Hand-over after the visit to a maker of walking robots

They need a frameless inner-rotor torque motor for a new leg joint: a wound stator and a magnet rotor, supplied loose. Housing, shaft, bearings, encoder and drive are theirs. They plan 10,000 a year.

**Fit**
- Housing bore 52 H8, ending at a shoulder with a 51 mm opening. The stator is bonded in against it.
- Steel shaft 32 h6, with a seat 18 mm long. The rotor is bonded on.
- Their bearings keep the shaft within 0.1 mm of the housing's axis.
- 22 mm of length for the motor, and 10 mm more at the end away from the shoulder for leads to turn.
- 150 g at most, without leads.

**Duty**
- 0.6 N m continuously at 3,000 rpm.
- 1.8 N m for half a second, at low speed or stalled, when the robot catches itself.
- 5,000 rpm at times, lightly loaded; the drive can weaken the field.
- The housing carries the heat away and may reach 70 °C. Landing shocks come through it, and nothing in the winding may work loose.

**Drive**
- Three-phase sinusoidal servo drive on a 48 V bus: 5 A rms continuously, 16 A rms briefly.
- It commutates from the joint's encoder, reads a 10 kΩ NTC, and can limit the heating of each phase by its current.
- Its sockets take a three-pole MR30 plug and a two-pole JST PH plug.

**Our side**
- Factory cost under 45 euros at that volume.
- We are a small-motor works. Our winding machine runs four needles, each 1.3 mm wide, and we have nobody for winding or joining coils by hand.

The designer's answer:

**Ten millimetres between shaft and housing**

The customer fixes both diameters, so everything has to fit in (52 − 32) / 2 = 10 mm of radius. Rated power is 0.6 N m × 314 rad/s = 188 W.

The pole count comes first, because it sets how much of that ring is return iron. I compare three.

- 10 poles: each pole carries about twice the flux of a 20-pole rotor. Back iron and yoke would both double, which takes about 2.3 mm more radius and adds 13 g in the yoke alone.
- 28 poles on 24 slots: the same winding factor as 20, 0.933, but 700 Hz at rated speed and eight more magnets to buy and glue.
- 20 poles on 24 slots: 500 Hz and 20 magnets. The cost aim settles it here.

From outside in, the 10 mm become: band 0.6, glue 0.03, back iron 0.72, slot 5.5, tooth shoe 0.45, air gap 0.3, magnet 1.37, glue 0.03, yoke 1.0.

The gap has to survive the customer's fits. Shaft runout takes 0.1 mm, the loose end of the stator's fit 0.06 and that of the shaft's fit 0.02. The core's glue gap in the band can take another 0.03. That leaves 0.09 mm at the worst for errors in the band, the yoke, the magnets and the stamped bore.

The back iron is thin on purpose. A tooth is 2.3 mm wide and I estimate 1.55 T in it, so half its flux is 1.8 T·mm. At its weakest place, behind a slot, the laminated ring has only 0.47 mm of steel, which would mean 3.8 T. The band therefore has to be magnetic: its 0.6 mm brings the mean to 1.7 T. An aluminium sleeve can't do that. Plain steel could, but would need plating on the seat. I choose 430 stainless, turned from tube and left bare.

The 1 mm yoke has to return about 3.8 / 2 × 1 T = 1.9 T·mm, which is close to saturation. The customer's steel shaft behind it takes the excess.

**Turns, volts and amperes**

I take a 14.5 mm stack and 15 turns on every tooth, eight coils in series per phase, so 120 turns. With an estimated 0.93 T fundamental at the bore, the torque constant is 3 × 120 × 0.933 × 2 × 0.93 × 0.0145 × 0.0187 / √2 = 0.12 N m/A rms. Rated torque needs 5 A before the iron's drag is counted. Peak torque needs 15 A, and I allow 16 because the teeth begin to saturate.

Back EMF at 3,000 rpm is 31 V peak between lines, which leaves room under 48 V. It reaches the bus a little above 4,500 rpm, so 5,000 rpm does need field weakening.

**Getting fifteen turns past a 1.3 mm needle**

The wire is 0.6 mm copper, 0.65 over the enamel, eight turns outward along the tooth and seven back. Both ends then finish at the inner end of the tooth.

In the closed core, neighbouring coils keep 0.22 mm apart over their enamel. To lay the last turns there, a needle would have to pass between one full coil and the first layer of the next, where there is less than 0.9 mm. So the second layer couldn't be finished in a closed core. Loose single teeth would wind easily, but give 24 pieces to bring back into a round bore.

I make the core a chain. Each 0.25 mm sheet is stamped in the round from electrical steel M270-35A. Behind 23 slots the back iron is sheared as far as a 0.25 mm hinge at the rim; at the last slot it is cut through. Opened out straight, the chain leaves 1.5 mm between full coils. It closes on its own sheared faces and needs one welded seam.

There are 57 sheets. The four at each end have teeth 1.7 mm wide instead of 2.3, which makes room for the skirts of moulded PA6 insulators. Slot liners of 0.1 mm PET film lie over those skirts with 0.7 mm of overlap. At the seam the slot parts when the chain opens, so two half liners stand there, each 0.5 mm from the weld line.

**Forty-eight wire ends**

With nobody to join coils by hand, a ring-shaped FR4 board makes the star. It is 0.8 mm thick and stands on posts of the lower insulators, whose pegs centre and clock it. Its plated slots open to its bore, so a fluted cone can spread all the coil ends into place at once. Three phase leads and two sensor leads are soldered into slots near its rim. They lie in bays there, and stay buried for over 7 mm before they leave the face.

Length then adds up. Below the stack: 1.85 mm to the board, 0.8 for the board and 0.65 of potting. Above it: 1.7 for insulator and coil, and 0.5 of potting. With the stack that makes 20 mm.

The potting is black silicone, cast under vacuum in a cup around a mandrel, so it comes out at finished size and the tooth tips stay bare. It fills every slot, and gives a little as the copper expands. But it grows too, by some 0.06% of its volume per kelvin. With about 8 mm² of it in each slot, 80 K would raise a 0.25 mm bulge at the 1.5 mm mouth, too much for the gap. The mandrel needs ribs that recess it there, which aren't in the model yet. A hard epoxy would hold the turns more stiffly.

**Holding the magnets**

The magnets are bought N52SH pieces, 3.8 mm wide, with nickel plating. At 5,000 rpm one of 0.52 g at 17.7 mm radius pulls outward with 2.5 N. Peak torque adds 1.8 / 0.017 / 20 = 5.3 N of shear, about 0.1 MPa in the glue. A retaining sleeve would spend part of a 0.3 mm gap on loads this small, so I leave it out. A moulded PPS comb sets pitch and height while the glue cures. The yoke is turned S355, nickel plated.

**Heat that the sensor can't see**

A phase has 8 × 0.58 m of wire, 0.28 Ω cold. At 5 A the three lose 3 × 5² × 0.28 = 21 W cold and about 28 W at 110 °C, with about 1 W more in the board and a few in the iron. It leaves through liners, core and band into the housing; the liners' flanks, some 3,500 mm², cost only about 5 K.

The NTC bead sits in one slot between two phases. It follows slow heating and misses a single stalled phase. The customer's drive must therefore trip at 110 °C and also limit each phase to 400 A²s above rated current. Stalled at the crest of 16 A rms, a phase carries 22.6 A, and 400 / (22.6² − 5²) gives 0.8 s. In hot copper of about 0.4 Ω that makes 160 J more than at rated current. Its 12 g would rise by 35 K if they kept it all; I estimate 25 K, since liners and potting take up a share.

**Order of assembly**

Stack and bake the sheets; fit lower insulators, liners and upper insulators; open, wind, close and weld. Bond the band on until its lip meets the stack. Set the board with its thermistor, solder coil ends and leads, and test the winding while it can still be repaired. Then pot and fit the plugs. The rotor is glued up separately. The customer guides it in with a shim in the gap, since the magnets pull sideways. After potting, a failed coil means a new stator.

**Against the brief**

- Housing: met. Seat 52 0/−0.07; the band's end is flat from 50.4 to 51.6 mm, so it bears on the shoulder outside the 51 mm opening.
- Shaft: met. Bore 32 +0.025/0, rotor 15.5 mm long on an 18 mm seat.
- Runout of 0.1 mm: to be tested. The fits and the core's glue gap leave 0.09 mm for band, yoke, magnets and stamped bore, whose tolerances must be set to fit in it.
- Length: met, 20 mm. The leads turn within about 7 mm of the 10.
- Mass: met, about 130 g from volumes.
- 0.6 N m at 3,000 rpm on 5 A: narrowly missed by estimate. 5 × 0.12 = 0.6 N m is in the gap, and each 3 W lost in core and solid band takes 0.01 off it. The stack must grow into the 2 mm of spare length, by an amount to be worked out with hot magnets; torque and heating with a 70 °C housing to be tested.
- 1.8 N m for half a second: 0.8 s stalled by estimate, but the torque isn't shown. 16 × 0.12 = 1.92 N m lets saturation take only 6%, which has to be computed for the longer stack; to be tested.
- 5,000 rpm: to be tested with field weakening.
- Landing shocks: to be tested, the soft potting above all.
- Drive: met. Sinusoidal star winding, 10 kΩ NTC, MR30 and PH plugs.
- Four 1.3 mm needles: to be tested. They fit on the sizes, but 1.5 mm between full coils leaves only 0.1 mm on each side.
- No joining by hand: to be tested, since spreading and soldering 48 ends by machine has to be proved.
- 10,000 a year: stamped, moulded and machine-wound pieces suit it; line rate to be tested.
- 45 euros: not costed; quotes for all pieces are needed before release. Twenty magnets, the bare band, the chain and the board serve it.

Weak spots that stay open: the hottest turn may reach about 130 °C when stalled at the trip and 155 °C after an overload. The wire bears that, but PA6 and PET age there, so life tests decide whether they need better grades or the trip must drop. M270-35A is by its name a 0.35 mm grade, so the same steel at 0.25 mm has to be agreed with the mill. The magnets sit 0.3 mm off the stack's middle, for about 1% of torque by estimate; the rotor has to move that far toward the lead face.

design.py (build123d, millimetres) builds the pieces and their assembly, and ends with product, the parts list, where each made piece names the folder of its shop programs. Its other words: bodies: what moves as one, the first standing still; joins: how the copies of a body hold; joints: a tree, each at 0 in the pose drawn; flexible: thin and springy; cables: drawn only; order: each copy with the way it comes from, and how far; show: about six seconds of the product at work; stands: false if it is held, hung or bolted down; mounted: what a wall, door or bench holds; hosted: borne by the machine named in part_of; part_of: the larger machine; in_place: wound, tied or threaded where it sits; yearly: how many are made in a year; spec: the ratings, loads, sizes and flows of such a product; drives: what moves each axis.

FILE: design.py
"""Frameless inner-rotor torque motor, 52 x 20: 48 V, 0.6 N m at 3000 rpm, 24 slots, 20 poles.

A potted stator and a magnet rotor. Housing, shaft, bearings, encoder and drive belong to the robot joint that takes it.
"""
from math import atan2, cos, degrees, hypot, radians, sin, tan

from build123d import *


# Stator; heights count from its lead face
STATOR_D = 52  # seat, bonded into the joint housing's 52 H8 bore
STATOR_TOLERANCE = 0.07  # under STATOR_D
STATOR_L = 20
STATOR_BORE = 37.4
AIR_GAP = 0.3
STACK_L = 14.5  # held to half a sheet, by measuring each stack and adding or taking off one
STACK_Z = 3.3
STACK_TOP = STACK_Z + STACK_L
STACK_MID = STACK_Z + STACK_L / 2

# Band
BAND_L = 16.5
BAND_WALL = 0.6
BAND_CHAMFER = 0.2
BAND_EDGE = 0.2  # lower outer edge
BAND_LEAD_IN = (0.2, 0.6)  # wide, long
BAND_LIP = 0.2  # stops the stack, and makes the flat for the housing's shoulder 0.6 wide
BAND_BORE = STATOR_D - 2 * BAND_WALL
CAP_H = 1  # resin above the band
BAND_TOP = STATOR_L - CAP_H
BAND_Z = BAND_TOP - BAND_L

# Core: a chain of teeth, hinged at the rim. It is opened out straight for winding, then closed on a mandrel and its one seam welded
SLOTS = 24
SLOT_PITCH = 360 / SLOTS
FIRST_TOOTH = 135  # where phase U begins
SHEET_T = 0.25
SHEETS = 57  # 98% of the stack's length; the rest is their varnish
SHEET_PITCH = (STACK_L - SHEET_T) / (SHEETS - 1)
END_SHEETS = 4  # of these, at each end, have narrower teeth
CORE_GLUE = 0.03  # on a side
CORE_D = BAND_BORE - 2 * CORE_GLUE
TOOTH_W = 2.3
END_TOOTH_W = 1.7  # leaves room for the insulators' skirts
SHOE_BACK = 19.15  # from the axis to the back of a tooth's shoe
SLOT_FLOOR = 24.65  # from the axis
SLOT_MOUTH = 1.5  # closed; opened out, the 1.3 needle has 2 between the liner's lips and 1.5 between full coils
SLOT_CORNER = 0.2
HINGE_WEB = 0.25
HINGE_RELIEF = (0.6, 0.25)  # along the rim, across; spreads the web's bend
HINGE_R = CORE_D / 2 - HINGE_WEB - HINGE_RELIEF[1] / 2
JOINT_GAP = 0.01  # between the sheared faces of two teeth
NOTCH_R = 0.25  # groove for the seam's weld; it also indexes the sheets

# Slot liner
LINER_T = 0.1
LINER_LIP = 1.1  # folded behind the shoe, and 0.5 past its tip
LINER_OUT = 1  # lips and floor stand out of the stack
LINER_CORNER_OUT = 0.2  # the fold behind the shoe, which the first turn crosses
LINER_FLANK_IN = 0.2  # the flanks end on the insulators' skirts, 0.8 past the full-width teeth
LINER_FLANK = (19.4, 24.45)  # from and to, along the tooth
LINER_PLAY = 0.05  # to the insulators' ledges
SEAM_LINER_BACK = 0.5  # from the core's seam, clear of its weld's heat

# Winding: two layers on each tooth, 8 + 7 turns
WIRE_D = 0.6  # copper
WIRE_PITCH = 0.65  # IEC 60317-13 grade 1, class 200: 0.649 over the enamel at most
LAYER_TURNS = 8
TAIL_OUT = 0.2  # wire ends and solder, beyond the board
COIL_W = LAYER_TURNS * WIRE_PITCH
COIL_H = 2 * WIRE_PITCH
COIL_R = SHOE_BACK + LINER_T + COIL_W / 2
COIL_SIDE = (TOOTH_W + WIRE_PITCH) / 2 + LINER_T  # first layer, from the tooth's middle
COIL_START = (COIL_R - (COIL_W - WIRE_PITCH) / 2, COIL_SIDE)
COIL_END = (COIL_START[0], -COIL_SIDE - WIRE_PITCH)

# End insulator and board carrier, one of each on a tooth; heights count from the stack's end
SADDLE_T = 0.4  # under the coil's head
SADDLE_R = 0.5  # the wire bends round it
SKIRT_L = 0.9
SKIRT = (19.3, 24.6)  # from and to, along the tooth
SKIRT_PLAY = 0.02  # on a side
LEDGE_Z = LINER_PLAY - LINER_FLANK_IN
POST_FACE = 24.5  # from the axis
INNER_POST = (0.4, 1.2, SADDLE_T + COIL_H)  # thick, wide, high
POST = (0.35, 1.2, 1.4)  # thick, wide, high
CARRIER_POST = (0.45, 1.4, SADDLE_T + COIL_H + 0.15)  # thick, wide, high; the board lies on it, clear of the coil
PEG = (0.8, 0.7)  # across, high
PEG_CHAMFER = 0.15
PEG_PLAY = 0.1  # on a side
COIL_HEAD = STACK_L / 2 + SADDLE_T + WIRE_PITCH / 2  # first layer, from the stack's middle
WIRE_BEND = SADDLE_R + WIRE_PITCH / 2  # first layer's centre line

# Connection board; angles count from the first tooth
BOARD_D = 49.8
BOARD_BORE = 38.8
BOARD_T = 0.8
BOARD_TOP = STACK_Z - CARRIER_POST[2]
BOARD_Z = BOARD_TOP - BOARD_T
BOARD_CORNER = 0.5
PAD_RING = 0.15
TAIL_SLOT = (1.2, 0.8)  # long, wide; open to the bore, so that a coil end goes in from the side

# Leads: each is soldered in a plated slot, lies in a bay of the board's rim, and bends out of the resin's face
LEAD_R = 23.8
LEAD_Z = 1
LEAD_RUN = 4.5  # buried, between joint and bend
LEAD_BEND = 3  # radius, in diameters
BAY_R = 23.15
BAY_L = 7
PHASE_LEAD_D = 1.2  # 0.5 mm2 in etched ETFE
PHASE_SLOT = (3, 1)  # long, wide
SENSOR_LEAD_D = 0.8  # 0.08 mm2 in etched ETFE
SENSOR_SLOT = (1.6, 0.6)  # long, wide
SENSOR_SPREAD = 5.5  # degrees from the thermistor to each joint

# Thermistor, in a slot between phases V and W
NTC_ANGLE = -2.5 * SLOT_PITCH
NTC_BEAD = (0.8, 1.4)  # across, long
NTC_H = 4  # from the board's underside to the bead's middle
NTC_LEG_D = 0.2
NTC_PITCH = 1.1
NTC_HOLE = 0.4
NTC_AT = Rot(Z=NTC_ANGLE) * Pos(LEAD_R, 0, BOARD_Z) * Rot(Z=90)

# (angle of the joint, the way round that the lead runs, its diameter, its slot)
PHASE_LEADS = [((2 * phase - 0.5) * SLOT_PITCH, 1, PHASE_LEAD_D, PHASE_SLOT) for phase in range(3)]  # U, V, W
SENSOR_LEADS = [(NTC_ANGLE + way * SENSOR_SPREAD, way, SENSOR_LEAD_D, SENSOR_SLOT) for way in (1, -1)]
LEADS = PHASE_LEADS + SENSOR_LEADS

# Potting
CAP_FACE_D = 49.6
CAP_MOUTH = 0.25  # chamfer round both openings
LOWER_CAP_TAPER = 0.15  # on a side
LOWER_CAP_CHAMFER = 0.5

# Rotor; heights count from its lower end
POLES = 20
POLE_PITCH = 360 / POLES
ROTOR_BORE = 32  # H7 seat for the joint's shaft
ROTOR_TOLERANCE = 0.025  # over ROTOR_BORE
ROTOR_L = 15.5
ROTOR_Z = STACK_MID - ROTOR_L / 2
ROTOR_D = STATOR_BORE - 2 * AIR_GAP
YOKE_D = 34
YOKE_EDGE = 0.15
YOKE_CHAMFER = 0.25
YOKE_LEAD_IN = (0.4, 0.7)  # wide, long
MAGNET_W = 3.8
MAGNET_L = STACK_L
MAGNET_SHOULDER = 1  # outer corners
MAGNET_HEEL = 0.3  # inner corners
MAGNET_EDGE = 0.15
MAGNET_GLUE = 0.03
CAGE_D = 36.5
CAGE_RING_H = 0.8  # the magnets stand on it
CAGE_L = 14.6
CAGE_DRAFT = 0.5
CAGE_PLAY = 0.1  # on the yoke and on each side of a magnet
CAGE_BORE = YOKE_D + 2 * CAGE_PLAY

# Leads and plugs
LEAD_ROOM = 9  # under the lead face, for the leads' bends
PHASE_PLUG = (13, 11.4, 5.2)  # MR30
PHASE_PLUG_PITCH = 3.5
PHASE_PIN_D = 2
PHASE_PLUG_AT = Pos(-6, 33.5, PHASE_PLUG[2] / 2)
SENSOR_PLUG = (6.9, 5.8, 4.5)  # JST PHR-2
SENSOR_PLUG_PITCH = 2
SENSOR_PLUG_AT = Pos(15, 24, SENSOR_PLUG[2] / 2) * Rot(Z=-25)
PLUG_WALL = 0.6


def polar(radius, angle):
    return radius * cos(radians(angle)), radius * sin(radians(angle))


def beside_tooth(along, across):
    """A point given from a tooth's middle line, as seen from the slot that lies on +X beside that tooth."""
    point = Vector(along, -across).rotate(Axis.Z, SLOT_PITCH / 2)
    return point.X, point.Y


def half_width(radius, across):
    """Half of what is left of a slot at that radius, when each tooth takes `across` from its middle line."""
    half = radians(SLOT_PITCH / 2)
    return radius * tan(half) - across / cos(half)


def both_sides(points):
    return [*points, *[(x, -y) for x, y in reversed(points)]]


def round_leads(length):
    """A length on the leads' circle, in degrees."""
    return degrees(length / LEAD_R)


def slot_wall(tooth_w):
    """A slot's corners at the shoe and at the floor."""
    return [beside_tooth(SHOE_BACK, tooth_w / 2), (SLOT_FLOOR, half_width(SLOT_FLOOR, tooth_w / 2))]


SHOE_TIP = ((SHOE_BACK - SLOT_MOUTH / 2 * sin(radians(SLOT_PITCH / 2))) / cos(radians(SLOT_PITCH / 2)), SLOT_MOUTH / 2)
LINER_WALL = both_sides([beside_tooth(SHOE_BACK, TOOTH_W / 2 + LINER_LIP), *slot_wall(TOOTH_W)])
MOUTH_START = (STATOR_BORE / 2 - 1, SLOT_MOUTH / 2)
OUTWARD = (Align.MIN, Align.CENTER)

# Places on a tooth that points along X, from the stack's middle
INSULATOR_AT = Pos(Z=STACK_L / 2)
CARRIER_AT = Rot(X=180) * INSULATOR_AT
LINER_AT = Rot(Z=SLOT_PITCH / 2) * Pos(X=SLOT_FLOOR)
SEAM_LINERS_AT = [LINER_AT, LINER_AT * Rot(X=180)]


def toothed_ring(diameter, tooth_w):
    """The core's outline, with a tooth on +X."""
    with BuildSketch() as slot:
        Polygon(*both_sides([MOUTH_START, SHOE_TIP, *slot_wall(tooth_w)]), align=None)
        fillet(slot.vertices().filter_by(lambda corner: abs(corner.Y) > SLOT_MOUTH), SLOT_CORNER)
    with BuildSketch() as ring:
        Circle(diameter / 2)
        Circle(STATOR_BORE / 2, mode=Mode.SUBTRACT)
        with PolarLocations(0, SLOTS, SLOT_PITCH / 2):
            add(slot.sketch, mode=Mode.SUBTRACT)
    return ring.sketch


def make_band():
    """Sleeve of magnetic stainless steel: the stator's seat, its way out for heat, and part of the back iron."""
    outer, inner, lip_z = STATOR_D / 2, BAND_BORE / 2, STACK_TOP - BAND_Z
    with BuildPart() as band:
        with BuildSketch(Plane.XZ):
            Polygon((inner + BAND_LEAD_IN[0], 0), (outer, 0), (outer, BAND_L), (inner - BAND_LIP, BAND_L),
                    (inner - BAND_LIP, lip_z), (inner, lip_z), (inner, BAND_LEAD_IN[1]), align=None)
        revolve(axis=Axis.Z)
        lower, upper = band.edges().filter_by(GeomType.CIRCLE).group_by(SortBy.RADIUS)[-1].sort_by(Axis.Z)
        chamfer(upper, BAND_CHAMFER)
        chamfer(lower, BAND_EDGE)
    return band.part


def chain_sheet(tooth_w):
    """Behind each slot the back iron is sheared through as far as a hinge; before the first tooth it is cut right through."""
    with BuildPart() as sheet:
        with BuildSketch():
            add(toothed_ring(CORE_D, tooth_w))
            with PolarLocations(HINGE_R, SLOTS - 1, SLOT_PITCH / 2, 360 - SLOT_PITCH):
                SlotOverall(*HINGE_RELIEF, rotation=90, mode=Mode.SUBTRACT)
                Rectangle(HINGE_R - SHOE_BACK, JOINT_GAP, align=(Align.MAX, Align.CENTER), mode=Mode.SUBTRACT)
            with PolarLocations(CORE_D / 2, 1, -SLOT_PITCH / 2):
                Circle(NOTCH_R, mode=Mode.SUBTRACT)
                Rectangle(CORE_D / 2 - SHOE_BACK, JOINT_GAP, align=(Align.MAX, Align.CENTER), mode=Mode.SUBTRACT)
        extrude(amount=SHEET_T)
    return sheet.part


def make_lamination():
    return chain_sheet(TOOTH_W)


def make_end_lamination():
    return chain_sheet(END_TOOTH_W)


def post_outline(post):
    """A post's section, from its flat face at x = 0; the round back leaves no broad skin of resin that could flake off."""
    thick, wide, _ = post
    with BuildSketch() as outline:
        with BuildLine():
            back = ThreePointArc((0, -wide / 2), (thick, 0), (0, wide / 2))
            Line(back @ 1, back @ 0)
        make_face()
    return outline.sketch


def tooth_cap(post):
    """Sits astride the end of a tooth on +X, and carries the coil's head between two posts, which hold its rows."""
    inside = END_TOOTH_W + 2 * SKIRT_PLAY
    with BuildSketch() as saddle:
        with Locations((0, LEDGE_Z)):
            Rectangle(TOOTH_W + 2 * LINER_T, SADDLE_T - LEDGE_Z, align=(Align.CENTER, Align.MIN))
        fillet(saddle.vertices().group_by(Axis.Y)[-1], SADDLE_R)
    with BuildPart() as cap:
        # Saddle
        with BuildSketch(Plane.YZ.offset(SHOE_BACK)):
            add(saddle.sketch)
            Rectangle(TOOTH_W, SADDLE_T, align=(Align.CENTER, Align.MIN), mode=Mode.INTERSECT)
        extrude(amount=POST_FACE - SHOE_BACK)
        # Skirts, which reach down behind the liners
        with BuildSketch(Plane.YZ.offset(SKIRT[0])):
            Rectangle(TOOTH_W, SKIRT_L, align=(Align.CENTER, Align.MAX))
            Rectangle(inside, SKIRT_L, align=(Align.CENTER, Align.MAX), mode=Mode.SUBTRACT)
        extrude(amount=SKIRT[1] - SKIRT[0])
        # Ledges, which stop the liners and keep the wire off their cut edges
        with BuildSketch(Plane.YZ.offset(LINER_FLANK[0] + LINER_PLAY)):
            add(saddle.sketch)
            Rectangle(inside, SKIRT_L, align=(Align.CENTER, Align.MAX), mode=Mode.SUBTRACT)
        extrude(amount=LINER_FLANK[1] - LINER_FLANK[0] - 2 * LINER_PLAY)
        # Posts
        with BuildSketch(), Locations(Pos(X=SHOE_BACK + LINER_T) * Rot(Z=180)):
            add(post_outline(INNER_POST))
        extrude(amount=INNER_POST[2])
        with BuildSketch(), Locations((POST_FACE, 0)):
            add(post_outline(post))
        extrude(amount=post[2])
    return cap.part


def make_end_insulator():
    return tooth_cap(POST)


def make_board_carrier():
    """The insulator at the lead end: its outer post sets the board's height, and its peg centres and clocks it."""
    with BuildPart() as carrier:
        add(tooth_cap(CARRIER_POST))
        with BuildSketch(Plane.XY.offset(CARRIER_POST[2])), Locations((POST_FACE, 0)):
            Circle(PEG[0] / 2, align=OUTWARD)
            add(post_outline(CARRIER_POST), mode=Mode.INTERSECT)
        extrude(amount=PEG[1])
        chamfer(carrier.edges().group_by(Axis.Z)[-1].filter_by(GeomType.CIRCLE), PEG_CHAMFER)
    return carrier.part


def make_slot_liner():
    """Film folded to the slot's walls; its origin is the middle of the slot's floor."""
    def in_liner(points):
        return [(x - SLOT_FLOOR, y) for x, y in points]

    def along_flanks(start, end):
        """The film on both flanks between two places along the teeth, as far out as the folds reach."""
        reach = TOOTH_W / 2 + SLOT_CORNER + LINER_PLAY
        with BuildSketch() as strips:
            Polygon(*in_liner(beside_tooth(*corner) for corner in ((start, 0), (start, reach), (end, reach), (end, 0))), align=None)
            mirror(about=Plane.XZ)
        return strips.sketch

    with BuildPart() as liner:
        with BuildSketch():
            with BuildLine():
                FilletPolyline(*in_liner(LINER_WALL), radius=SLOT_CORNER)
                offset(amount=LINER_T, side=Side.RIGHT)
            make_face()
        extrude(amount=STACK_L / 2 + LINER_OUT)
        for start, z in ((STATOR_BORE / 2, LINER_CORNER_OUT), (LINER_FLANK[0], -LINER_FLANK_IN)):
            with BuildSketch(Plane.XY.offset(STACK_L / 2 + z)):
                add(along_flanks(start, LINER_FLANK[1]))
            extrude(amount=2 * LINER_OUT, dir=(0, 0, 1), mode=Mode.SUBTRACT)
        mirror(about=Plane.XY)
    return liner.part


def make_seam_liner():
    """Half a liner. The slot at the seam parts when the chain is opened, and each end tooth holds one between its shoe and back iron."""
    with BuildPart() as liner:
        add(make_slot_liner())
        split(bisect_by=Plane.ZX)
        Box(4 * LINER_T, 2 * SEAM_LINER_BACK, STATOR_L, mode=Mode.SUBTRACT)
    return liner.part


def coil_corners():
    """The wire's way and its bends' radii: outward along the tooth in the first layer, back in the second."""
    # The layers lie crest on crest, which is the most room that they can take
    rows = [COIL_START[0] - COIL_R + turn * WIRE_PITCH for turn in range(LAYER_TURNS)]
    side, head = COIL_SIDE + WIRE_PITCH, COIL_HEAD + WIRE_PITCH
    tail = BOARD_Z - TAIL_OUT - STACK_MID
    corners = []
    for x in rows:
        corners += [(x, COIL_SIDE, -COIL_HEAD), (x, COIL_SIDE, COIL_HEAD), (x, -COIL_SIDE, COIL_HEAD), (x, -COIL_SIDE, -COIL_HEAD)]
    corners[-1] = (rows[-1], -COIL_SIDE, -head)
    for x, next_x in zip(rows[::-1], rows[-2::-1]):
        corners += [(x, side, -head), (x, side, head), (next_x, -side, head), (next_x, -side, -head)]
    bends = corners[1:-1]
    return [(rows[0], COIL_SIDE, tail), *bends, (rows[0], -side, tail)], [WIRE_BEND + abs(z) - COIL_HEAD for _, _, z in bends]


def make_coil():
    """15 turns round a tooth that points along X; both ends run down to the board."""
    corners, radii = coil_corners()
    with BuildPart() as coil:
        with BuildLine() as wire:
            FilletPolyline(*corners, radius=radii)
        with BuildSketch(Plane(origin=corners[0])):
            Circle(WIRE_D / 2)
        sweep(path=wire.wire())
    return coil.part


def board_outline(pegs=True):
    """A ring, with a bay in its rim for each lead and a notch for each peg."""
    with BuildSketch() as outline:
        Circle(BOARD_D / 2)
        Circle(BOARD_BORE / 2, mode=Mode.SUBTRACT)
        for angle, way, _, (slot_l, slot_w) in LEADS:
            start = angle + way * round_leads((slot_l - slot_w) / 2)
            ends = sorted((start, start + way * round_leads(BAY_L)))
            with BuildSketch(mode=Mode.SUBTRACT) as bay:
                Polygon((0, 0), *[polar(STATOR_D, end) for end in ends], align=None)
                Circle(BAY_R, mode=Mode.SUBTRACT)
                fillet(bay.vertices().sort_by_distance((0, 0, 0))[:2], BOARD_CORNER)
        if pegs:
            with PolarLocations(POST_FACE + (PEG[0] + PEG_PLAY) / 2, SLOTS):
                Circle(PEG[0] / 2 + PEG_PLAY, mode=Mode.SUBTRACT)
    return outline.sketch


def tail_slot(end):
    """Radius and angle of the middle of the slot in whose outer end that coil end lies."""
    return hypot(*end) - (TAIL_SLOT[0] - TAIL_SLOT[1]) / 2, degrees(atan2(end[1], end[0]))


def wire_holes(ring=0):
    """The board's plated openings for coil ends, leads and thermistor, `ring` larger all round."""
    with BuildSketch() as holes:
        for radius, angle in map(tail_slot, (COIL_START, COIL_END)):
            with PolarLocations(radius, SLOTS, angle):
                SlotOverall(TAIL_SLOT[0] + 2 * ring, TAIL_SLOT[1] + 2 * ring)
        for angle, _, _, (slot_l, slot_w) in LEADS:
            with PolarLocations(LEAD_R, 1, angle):
                SlotOverall(slot_l + 2 * ring, slot_w + 2 * ring, rotation=90)
        with PolarLocations(LEAD_R, 1, NTC_ANGLE), GridLocations(0, NTC_PITCH, 1, 2):
            Circle(NTC_HOLE / 2 + ring)
        Circle(BOARD_BORE / 2 - PAD_RING, mode=Mode.SUBTRACT)
    return holes.sketch


def make_connection_board():
    """Joins the coils in star, and takes the leads and the thermistor."""
    with BuildPart() as board:
        with BuildSketch():
            add(board_outline())
            add(wire_holes(), mode=Mode.SUBTRACT)
        extrude(amount=BOARD_T)
    return board.part


def make_thermistor():
    """Glass bead on two legs, which end at z = 0."""
    with BuildPart() as thermistor:
        with BuildSketch(Plane.XZ.shift_origin((0, 0, NTC_H))):
            SlotOverall(NTC_BEAD[1], NTC_BEAD[0], rotation=90)
            split(bisect_by=Plane.YZ)
        revolve(axis=Axis.Z)
        for way in (1, -1):
            foot = way * NTC_PITCH / 2
            with BuildLine() as leg:
                FilletPolyline((foot, 0, 0), (foot, 0, 2 * BOARD_T), (way * NTC_LEG_D / 2, 0, NTC_H), radius=1)
            with BuildSketch(), Locations((foot, 0)):
                Circle(NTC_LEG_D / 2)
            sweep(path=leg.wire())
    return thermistor.part


def potting_outline():
    """Half section of the potted stator inside its band."""
    bore, rim = STATOR_BORE / 2, BAND_BORE / 2
    lip, lower_rim = rim - BAND_LIP, rim - LOWER_CAP_TAPER
    with BuildSketch(Plane.XZ) as outline:
        Polygon((bore, CAP_MOUTH), (bore + CAP_MOUTH, 0), (lower_rim - LOWER_CAP_CHAMFER, 0), (lower_rim, LOWER_CAP_CHAMFER), (rim, BAND_Z),
                (rim, STACK_TOP), (lip, STACK_TOP), (lip, BAND_TOP), (CAP_FACE_D / 2, STATOR_L), (bore + CAP_MOUTH, STATOR_L),
                (bore, STATOR_L - CAP_MOUTH), align=None)
    return outline.sketch


def lead_path(angle, way, diameter):
    """From its joint along its bay, then round a quarter circle until it points along the axis."""
    radius, sweep_angle = LEAD_BEND * diameter, round_leads(LEAD_RUN + diameter)
    with BuildLine() as path:
        run = ThreePointArc(*[(*polar(LEAD_R, angle + way * part * sweep_angle), LEAD_Z) for part in (0, 0.5, 1)])
        TangentArc(run @ 1, run @ 1 + (run % 1 + Vector(0, 0, -1)) * radius, tangent=run % 1)
    return path.wire()


def wound_tooth():
    """The room that a coil takes with its insulators, about the stack's middle."""
    # The resin soaks in between the turns, and between coil and board, as well; these films aren't drawn
    outer_layer = WIRE_PITCH + WIRE_D / 2
    half_w, half_h = COIL_SIDE + outer_layer, COIL_HEAD + outer_layer
    end_insulator, carrier = INSULATOR_AT * make_end_insulator(), CARRIER_AT * make_board_carrier()
    with BuildPart() as tooth:
        with BuildSketch(Plane.YZ.offset(SHOE_BACK + LINER_T)):
            RectangleRounded(2 * half_w, 2 * half_h, WIRE_BEND + outer_layer)
            Rectangle(TOOTH_W, STACK_MID - BOARD_TOP, align=(Align.CENTER, Align.MAX))
        extrude(amount=POST_FACE - SHOE_BACK - LINER_T)
        with Locations((POST_FACE, 0)):
            Box(2 * LINER_T, 2 * half_w, STACK_L)
        # On each flank the second layer is one turn short
        with Locations([(COIL_R - side * COIL_W / 2, side * half_w) for side in (1, -1)]):
            Box(2 * WIRE_PITCH, 2 * WIRE_PITCH, STACK_L - SADDLE_T, mode=Mode.SUBTRACT)
        # Between its turns the resin runs down into the valleys
        with Locations([(COIL_R, side * half_w) for side in (1, -1)]), GridLocations(WIRE_PITCH, 0, LAYER_TURNS - 1, 1):
            Box(WIRE_D / 2, WIRE_D / 2, STACK_L - SADDLE_T, rotation=(0, 0, 45), mode=Mode.SUBTRACT)
        add([end_insulator, carrier])
        with BuildSketch(Plane.XY.offset(-STACK_L / 2)), Locations(COIL_START, COIL_END):
            Circle(WIRE_D / 2)
        extrude(amount=BOARD_Z - STACK_Z)
    return tooth.part


def make_potting():
    """Cast under vacuum to its finished size: it fills both ends and every slot, and buries the board and 7 mm of each lead."""
    tooth, liner, thermistor = wound_tooth(), LINER_AT * make_slot_liner(), NTC_AT * make_thermistor()
    seam_liners = [place * make_seam_liner() for place in SEAM_LINERS_AT]
    core, board, joints = toothed_ring(STATOR_D, TOOTH_W), board_outline(pegs=False), wire_holes(PAD_RING)
    with BuildPart() as potting:
        revolve(potting_outline(), axis=Axis.Z)
        # Leads, thermistor, and the board with its solder joints
        for angle, way, diameter, _ in LEADS:
            path = lead_path(angle, way, diameter)
            with BuildSketch(Plane(path @ 0, z_dir=path % 0)):
                Circle(diameter / 2)
            sweep(path=path, mode=Mode.SUBTRACT)
        add(thermistor, mode=Mode.SUBTRACT)
        extrude(Pos(Z=BOARD_Z) * board, amount=BOARD_T, mode=Mode.SUBTRACT)
        extrude(Pos(Z=BOARD_Z - TAIL_OUT) * joints, amount=BOARD_T + TAIL_OUT, mode=Mode.SUBTRACT)
        # Core, coils and liners
        extrude(Pos(Z=STACK_Z) * core, amount=STACK_L, mode=Mode.SUBTRACT)
        with Locations((0, 0, STACK_MID)), PolarLocations(0, SLOTS - 1, 0, 360 - SLOT_PITCH):
            add(tooth + liner, mode=Mode.SUBTRACT)
        with Locations((0, 0, STACK_MID)), PolarLocations(0, 1, -SLOT_PITCH):
            add(tooth + seam_liners, mode=Mode.SUBTRACT)
    return potting.part


def make_yoke():
    """Carries the magnets and their flux; its bore is bonded to the joint's shaft."""
    inner, outer = ROTOR_BORE / 2, YOKE_D / 2
    with BuildPart() as yoke:
        with BuildSketch(Plane.XZ):
            Polygon((inner + YOKE_LEAD_IN[0], 0), (outer, 0), (outer, ROTOR_L), (inner, ROTOR_L), (inner, YOKE_LEAD_IN[1]), align=None)
        revolve(axis=Axis.Z)
        by_radius = yoke.edges().filter_by(GeomType.CIRCLE).group_by(SortBy.RADIUS)
        chamfer(by_radius[-1], YOKE_EDGE)
        chamfer(by_radius[0].sort_by(Axis.Z)[-1], YOKE_CHAMFER)
    return yoke.part


def magnet_outline(heel=MAGNET_HEEL):
    """A magnet's section on +X, about the motor's axis."""
    with BuildSketch() as outline:
        Circle(ROTOR_D / 2)
        Circle(YOKE_D / 2 + MAGNET_GLUE, mode=Mode.SUBTRACT)
        Rectangle(ROTOR_D, MAGNET_W, align=(Align.MIN, Align.CENTER), mode=Mode.INTERSECT)
        fillet(outline.vertices().filter_by(lambda corner: abs(corner.Y) > MAGNET_W / 4).group_by(Axis.X)[-1], MAGNET_SHOULDER)
        if heel:
            fillet(outline.vertices().group_by(Axis.X)[0], heel)
    return outline.sketch


def make_magnet():
    with BuildPart() as magnet:
        extrude(magnet_outline(), amount=MAGNET_L)
        fillet(magnet.faces().filter_by(Plane.XY).edges(), MAGNET_EDGE)
    return magnet.part


def rib_outline(shrink):
    """A cage rib between the magnet on +X and the next, `shrink` smaller all round."""
    with BuildSketch() as rib:
        Circle(CAGE_D / 2 - shrink)
        Circle(CAGE_BORE / 2 + shrink, mode=Mode.SUBTRACT)
        Polygon((0, 0), polar(CAGE_D, 0), polar(CAGE_D, POLE_PITCH), align=None, mode=Mode.INTERSECT)
        pocket = offset(magnet_outline(heel=0), CAGE_PLAY + shrink, mode=Mode.PRIVATE)
        with PolarLocations(0, 2, 0, POLE_PITCH, endpoint=True):
            add(pocket, mode=Mode.SUBTRACT)
    return rib.sketch


def make_magnet_cage():
    """A comb that sets the magnets' pitch and height; its hollow-sided ribs reach round their shoulders."""
    rib_l = CAGE_L - CAGE_RING_H
    taper = rib_l * tan(radians(CAGE_DRAFT))
    with BuildPart() as rib:
        loft([rib_outline(0), Pos(Z=rib_l) * rib_outline(taper)])
    with BuildPart() as cage:
        with BuildSketch():
            Circle(CAGE_D / 2)
            Circle(CAGE_BORE / 2, mode=Mode.SUBTRACT)
        extrude(amount=CAGE_RING_H)
        with Locations((0, 0, CAGE_RING_H)), PolarLocations(0, POLES, POLE_PITCH / 2):
            add(rib.part)
    return cage.part


def make_phase_plug():
    """MR30 plug: the leads come in at x = 0, the mouth faces +X, and two cut corners key it."""
    # Body and lead cover as one solid
    length, width, height = PHASE_PLUG
    with BuildPart() as plug:
        with BuildSketch(Plane.YZ) as shell:
            Rectangle(width, height)
            chamfer(shell.vertices().group_by(Axis.X)[0], height / 4)
            fillet(shell.vertices().group_by(Axis.X)[-1], height / 8)
        extrude(amount=length)
        with BuildSketch(Plane.YZ.offset(length)):
            offset(shell.sketch_local, -PLUG_WALL)
            with GridLocations(PHASE_PLUG_PITCH, 0, 3, 1):
                Circle(PHASE_PIN_D / 2, mode=Mode.SUBTRACT)
        extrude(amount=-length / 2, mode=Mode.SUBTRACT)
    return plug.part


def make_sensor_plug():
    """Two-pole crimp housing: the leads come in at x = 0, and a rib on top keys it."""
    length, width, height = SENSOR_PLUG
    with BuildPart() as plug:
        with BuildSketch(Plane.YZ):
            with Locations((0, -PLUG_WALL / 2)):
                Rectangle(width - 2 * PLUG_WALL, height - PLUG_WALL)
            Rectangle(SENSOR_PLUG_PITCH, height)
        extrude(amount=length)
        Box(PLUG_WALL, width, height, align=(Align.MIN, Align.CENTER, Align.CENTER))
        with BuildSketch(Plane.YZ.offset(length)), GridLocations(SENSOR_PLUG_PITCH, 0, 2, 1):
            Rectangle(SENSOR_LEAD_D, SENSOR_LEAD_D)
        extrude(amount=-length / 2, mode=Mode.SUBTRACT)
    return plug.part


STATOR_AT = Pos(Z=LEAD_ROOM) * Rot(Z=FIRST_TOOTH)
ROTOR_AT = Pos(Z=LEAD_ROOM + ROTOR_Z)
TEETH = [STATOR_AT * Pos(Z=STACK_MID) * Rot(Z=tooth * SLOT_PITCH) for tooth in range(SLOTS)]
STACK = [STATOR_AT * Pos(Z=STACK_Z + sheet * SHEET_PITCH) for sheet in range(SHEETS)]
MAGNETS = [ROTOR_AT * Pos(Z=CAGE_RING_H) * Rot(Z=pole * POLE_PITCH) for pole in range(POLES)]

if __name__ == "__main__":
    lamination, end_lamination, liner, seam_liner = make_lamination(), make_end_lamination(), make_slot_liner(), make_seam_liner()
    insulator, carrier, coil, magnet = make_end_insulator(), make_board_carrier(), make_coil(), make_magnet()
    assembly = Compound(children=[
        STATOR_AT * Pos(Z=BAND_Z) * make_band(),  # Band-1
        *[place * lamination for place in STACK[END_SHEETS:-END_SHEETS]],  # Lamination
        *[place * end_lamination for place in STACK[:END_SHEETS] + STACK[-END_SHEETS:]],  # End lamination
        *[tooth * INSULATOR_AT * insulator for tooth in TEETH],  # End insulator
        *[tooth * CARRIER_AT * carrier for tooth in TEETH],  # Board carrier
        *[tooth * LINER_AT * liner for tooth in TEETH[:-1]],  # Slot liner
        *[TEETH[-1] * place * seam_liner for place in SEAM_LINERS_AT],  # Seam liner
        *[tooth * Pos(X=COIL_R) * coil for tooth in TEETH],  # Coil
        STATOR_AT * Pos(Z=BOARD_Z) * make_connection_board(),  # Connection board-1
        STATOR_AT * NTC_AT * make_thermistor(),  # Thermistor-1
        STATOR_AT * make_potting(),  # Potting-1
        PHASE_PLUG_AT * make_phase_plug(),  # Phase plug-1
        SENSOR_PLUG_AT * make_sensor_plug(),  # Sensor plug-1
        ROTOR_AT * make_yoke(),  # Yoke-1
        ROTOR_AT * Rot(Z=POLE_PITCH / 2) * make_magnet_cage(),  # Magnet cage-1
        *[place * magnet for place in MAGNETS[0::2]],  # North magnet
        *[place * magnet for place in MAGNETS[1::2]],  # South magnet
    ])


def copies(piece, count):
    return [f"{piece}-{number + 1}" for number in range(count)]


def cable(lead, finish, plug_at, pin, heading, *between):
    """From its joint out of the resin, round a quarter circle toward `heading`, and by (x, y, heading) points to its contact."""
    path, contact = STATOR_AT * lead_path(*lead[:3]), Plane(plug_at * Pos(Y=pin))
    bend, level = path @ 1, contact.origin.Z
    foot = bend + Vector(polar(bend.Z - level, heading))
    buried = [["stator", list(path @ (step / 4)), list(path % (step / 4))] for step in range(5)]
    along = [["stator", [x, y, level], [*polar(1, way), 0]] for x, y, way in [(foot.X, foot.Y, heading), *between]]
    return {"d": lead[2], "finish": finish, "through": [*buried, *along, ["stator", list(contact.origin), list(contact.x_dir)]]}


end_sheets = copies("End lamination", 2 * END_SHEETS)
sheets = [*end_sheets[:END_SHEETS], *copies("Lamination", SHEETS - 2 * END_SHEETS), *end_sheets[END_SHEETS:]]
insulators, carriers = copies("End insulator", SLOTS), copies("Board carrier", SLOTS)
liners, coils = copies("Slot liner", SLOTS - 1) + copies("Seam liner", len(SEAM_LINERS_AT)), copies("Coil", SLOTS)
magnets = copies("North magnet", POLES // 2) + copies("South magnet", POLES // 2)
UP, DOWN = [0, 0, 1], [0, 0, -1]

product = {
    "name": "Frameless inner-rotor torque motor 52 x 20",
    "yearly": 10000,
    "part_of": "robot joint",
    "stands": False,
    "mounted": ["Band-1"],
    "pieces": {
        "Band": {"folder": "band", "material": "stainless steel 430", "finish": "stainless steel"},
        "Lamination": {"folder": "lamination", "material": "electrical steel M270-35A", "finish": "grey steel"},
        "End lamination": {"folder": "end_lamination", "material": "electrical steel M270-35A", "finish": "grey steel"},
        "End insulator": {"folder": "end_insulator", "material": "PA6", "finish": "black plastic"},
        "Board carrier": {"folder": "board_carrier", "material": "PA6", "finish": "black plastic"},
        "Slot liner": {"folder": "slot_liner", "material": "PET", "finish": "white plastic"},
        "Seam liner": {"folder": "seam_liner", "material": "PET", "finish": "white plastic"},
        "Coil": {"folder": "coil", "material": "copper", "finish": "copper", "flexible": True},
        "Connection board": {"folder": "connection_board", "material": "FR4", "finish": "green plastic"},
        "Thermistor": {"bought": "NTC thermistor 10 kOhm, glass bead 0.8", "material": "glass", "finish": "orange plastic"},
        "Potting": {"folder": "potting", "material": "silicone", "finish": "#26272a plastic"},
        "Phase plug": {"bought": "MR30 plug, 3 poles, 15 A, 30 A peak", "material": "PA6", "finish": "yellow plastic", "grams": 1.5},
        "Sensor plug": {"bought": "JST PHR-2 plug, 2 poles, 2 A", "material": "PA6", "finish": "white plastic", "grams": 0.15},
        "Yoke": {"folder": "yoke", "material": "structural steel S355", "finish": "nickel"},
        "Magnet cage": {"folder": "magnet_cage", "material": "PPS-GF40", "finish": "#101012 plastic"},
        "North magnet": {"bought": "NdFeB arc magnet N52SH 3.8 x 1.4 x 14.5, north outward", "material": "NdFeB", "finish": "nickel", "grams": 0.52},
        "South magnet": {"bought": "NdFeB arc magnet N52SH 3.8 x 1.4 x 14.5, south outward", "material": "NdFeB", "finish": "nickel", "grams": 0.52},
    },
    "bodies": {"stator": ["Band-1"], "rotor": ["Yoke-1", "Magnet cage-1", *magnets]},
    "joins": [
        *[[lower, upper, "glue"] for lower, upper in zip(sheets, sheets[1:])],  # bonding varnish
        *[[sheet, "Band-1", "glue"] for sheet in sheets],  # retaining compound
        *[[name, sheets[0], "glue"] for name in carriers],
        *[[name, sheets[-1], "glue"] for name in insulators],
        *[[name, "Connection board-1", "solder"] for name in [*coils, "Thermistor-1"]],
        *[["Potting-1", name, "overmould"] for name in ["Band-1", "Connection board-1", "Thermistor-1", *coils, *liners, *insulators, *carriers]],
        *[[name, "Yoke-1", "glue"] for name in ["Magnet cage-1", *magnets]],  # heat-resistant epoxy
    ],
    # The joint's own shaft and bearings carry the rotor
    "joints": [{"name": "rotor", "type": "hinge", "on": "stator", "moves": "rotor", "at": [0, 0, LEAD_ROOM + STACK_MID], "axis": UP, "hosted": True}],
    # 0.12 N m/A rms with a steel shaft in the yoke: rated torque at 5 A; the teeth begin to saturate, so peak torque takes 16 A.
    # The speed is the rated 3000 rpm; the peak of 5000 rpm needs the drive to weaken the field
    "drives": [{"joint": "rotor", "by": [sheets[SHEETS // 2], magnets[0]], "rated": 0.6, "peak": 1.8, "speed": 18000, "brake": False}],
    # Supply: the joint's three-phase servo drive on a 48 V bus, 5 A rms rated and 16 A rms briefly; its stop circuit cuts the phases.
    # Phases U, V, W: phase plug, three black leads, board, eight coils in series each, star point on the board.
    # Thermistor: the drive's 3.3 V temperature input, under 1 mA, by the sensor plug and the brown and blue leads; the drive stops at 110 C.
    # The leads are supplied longer than drawn
    "cables": [
        cable(PHASE_LEADS[0], "black rubber", PHASE_PLUG_AT, -PHASE_PLUG_PITCH, 85),
        cable(PHASE_LEADS[1], "black rubber", PHASE_PLUG_AT, 0, 92, (-19.5, 26, 55)),
        cable(PHASE_LEADS[2], "black rubber", PHASE_PLUG_AT, PHASE_PLUG_PITCH, 125, (-26.5, 8, 88), (-21, 29, 55)),
        cable(SENSOR_LEADS[0], "brown rubber", SENSOR_PLUG_AT, SENSOR_PLUG_PITCH / 2, 45, (1, 26.8, 3)),
        cable(SENSOR_LEADS[1], "blue rubber", SENSOR_PLUG_AT, -SENSOR_PLUG_PITCH / 2, 5),
    ],
    "order": [
        {"group": "core", "steps": [
            {"put": [sheets[0]]},
            *[{"put": [sheet], "from": UP, "travel": 5} for sheet in sheets[1:]],
            {"put": carriers, "from": DOWN, "travel": 5},
            {"put": liners, "from": UP, "travel": STATOR_L},
            {"put": insulators, "from": UP, "travel": 5},
            # The chain is opened out under four needles, and closed when all is wound; it is drawn closed throughout
            *[{"put": coils[first::SLOTS // 4], "in_place": "wound"} for first in range(SLOTS // 4)],
        ]},
        {"group": "board", "steps": [
            {"put": ["Connection board-1"]},
            {"put": ["Thermistor-1"], "from": UP, "travel": 5},
        ]},
        {"group": "rotor", "steps": [
            {"put": ["Yoke-1"]},
            {"put": ["Magnet cage-1"], "from": DOWN, "travel": STATOR_L},
            {"put": magnets, "from": UP, "travel": STATOR_L},
        ]},
        {"put": ["Band-1"]},
        {"put": ["@core"], "from": DOWN, "travel": STATOR_L},
        # The coil ends lean inward while the board goes on its pegs; a fluted cone then lays them in its open slots
        {"put": ["@board"], "from": DOWN, "travel": 7},
        # Coil ends and leads are soldered on the open face, and the winding is tested, before it is potted
        {"put": ["Potting-1"], "in_place": "poured"},
        {"put": ["Phase plug-1", "Sensor plug-1"], "from": [1, 0, 0], "travel": 30},
        # The rotor is shipped loose; the buyer guides it in on the joint's shaft, with a shim in the gap
        {"put": ["@rotor"], "from": UP, "travel": STATOR_L},
    ],
    "show": [
        {"move": {"rotor": 90}, "seconds": 1.2},
        {"move": {"rotor": -90}, "seconds": 1.6},
        {"move": {"rotor": 360}, "seconds": 3.2},
    ],
    "spec": {"grams": 130, "volts": 48, "watts": 188, "loads": [{"joint": "rotor", "newton_metres": 1.8}]},
}
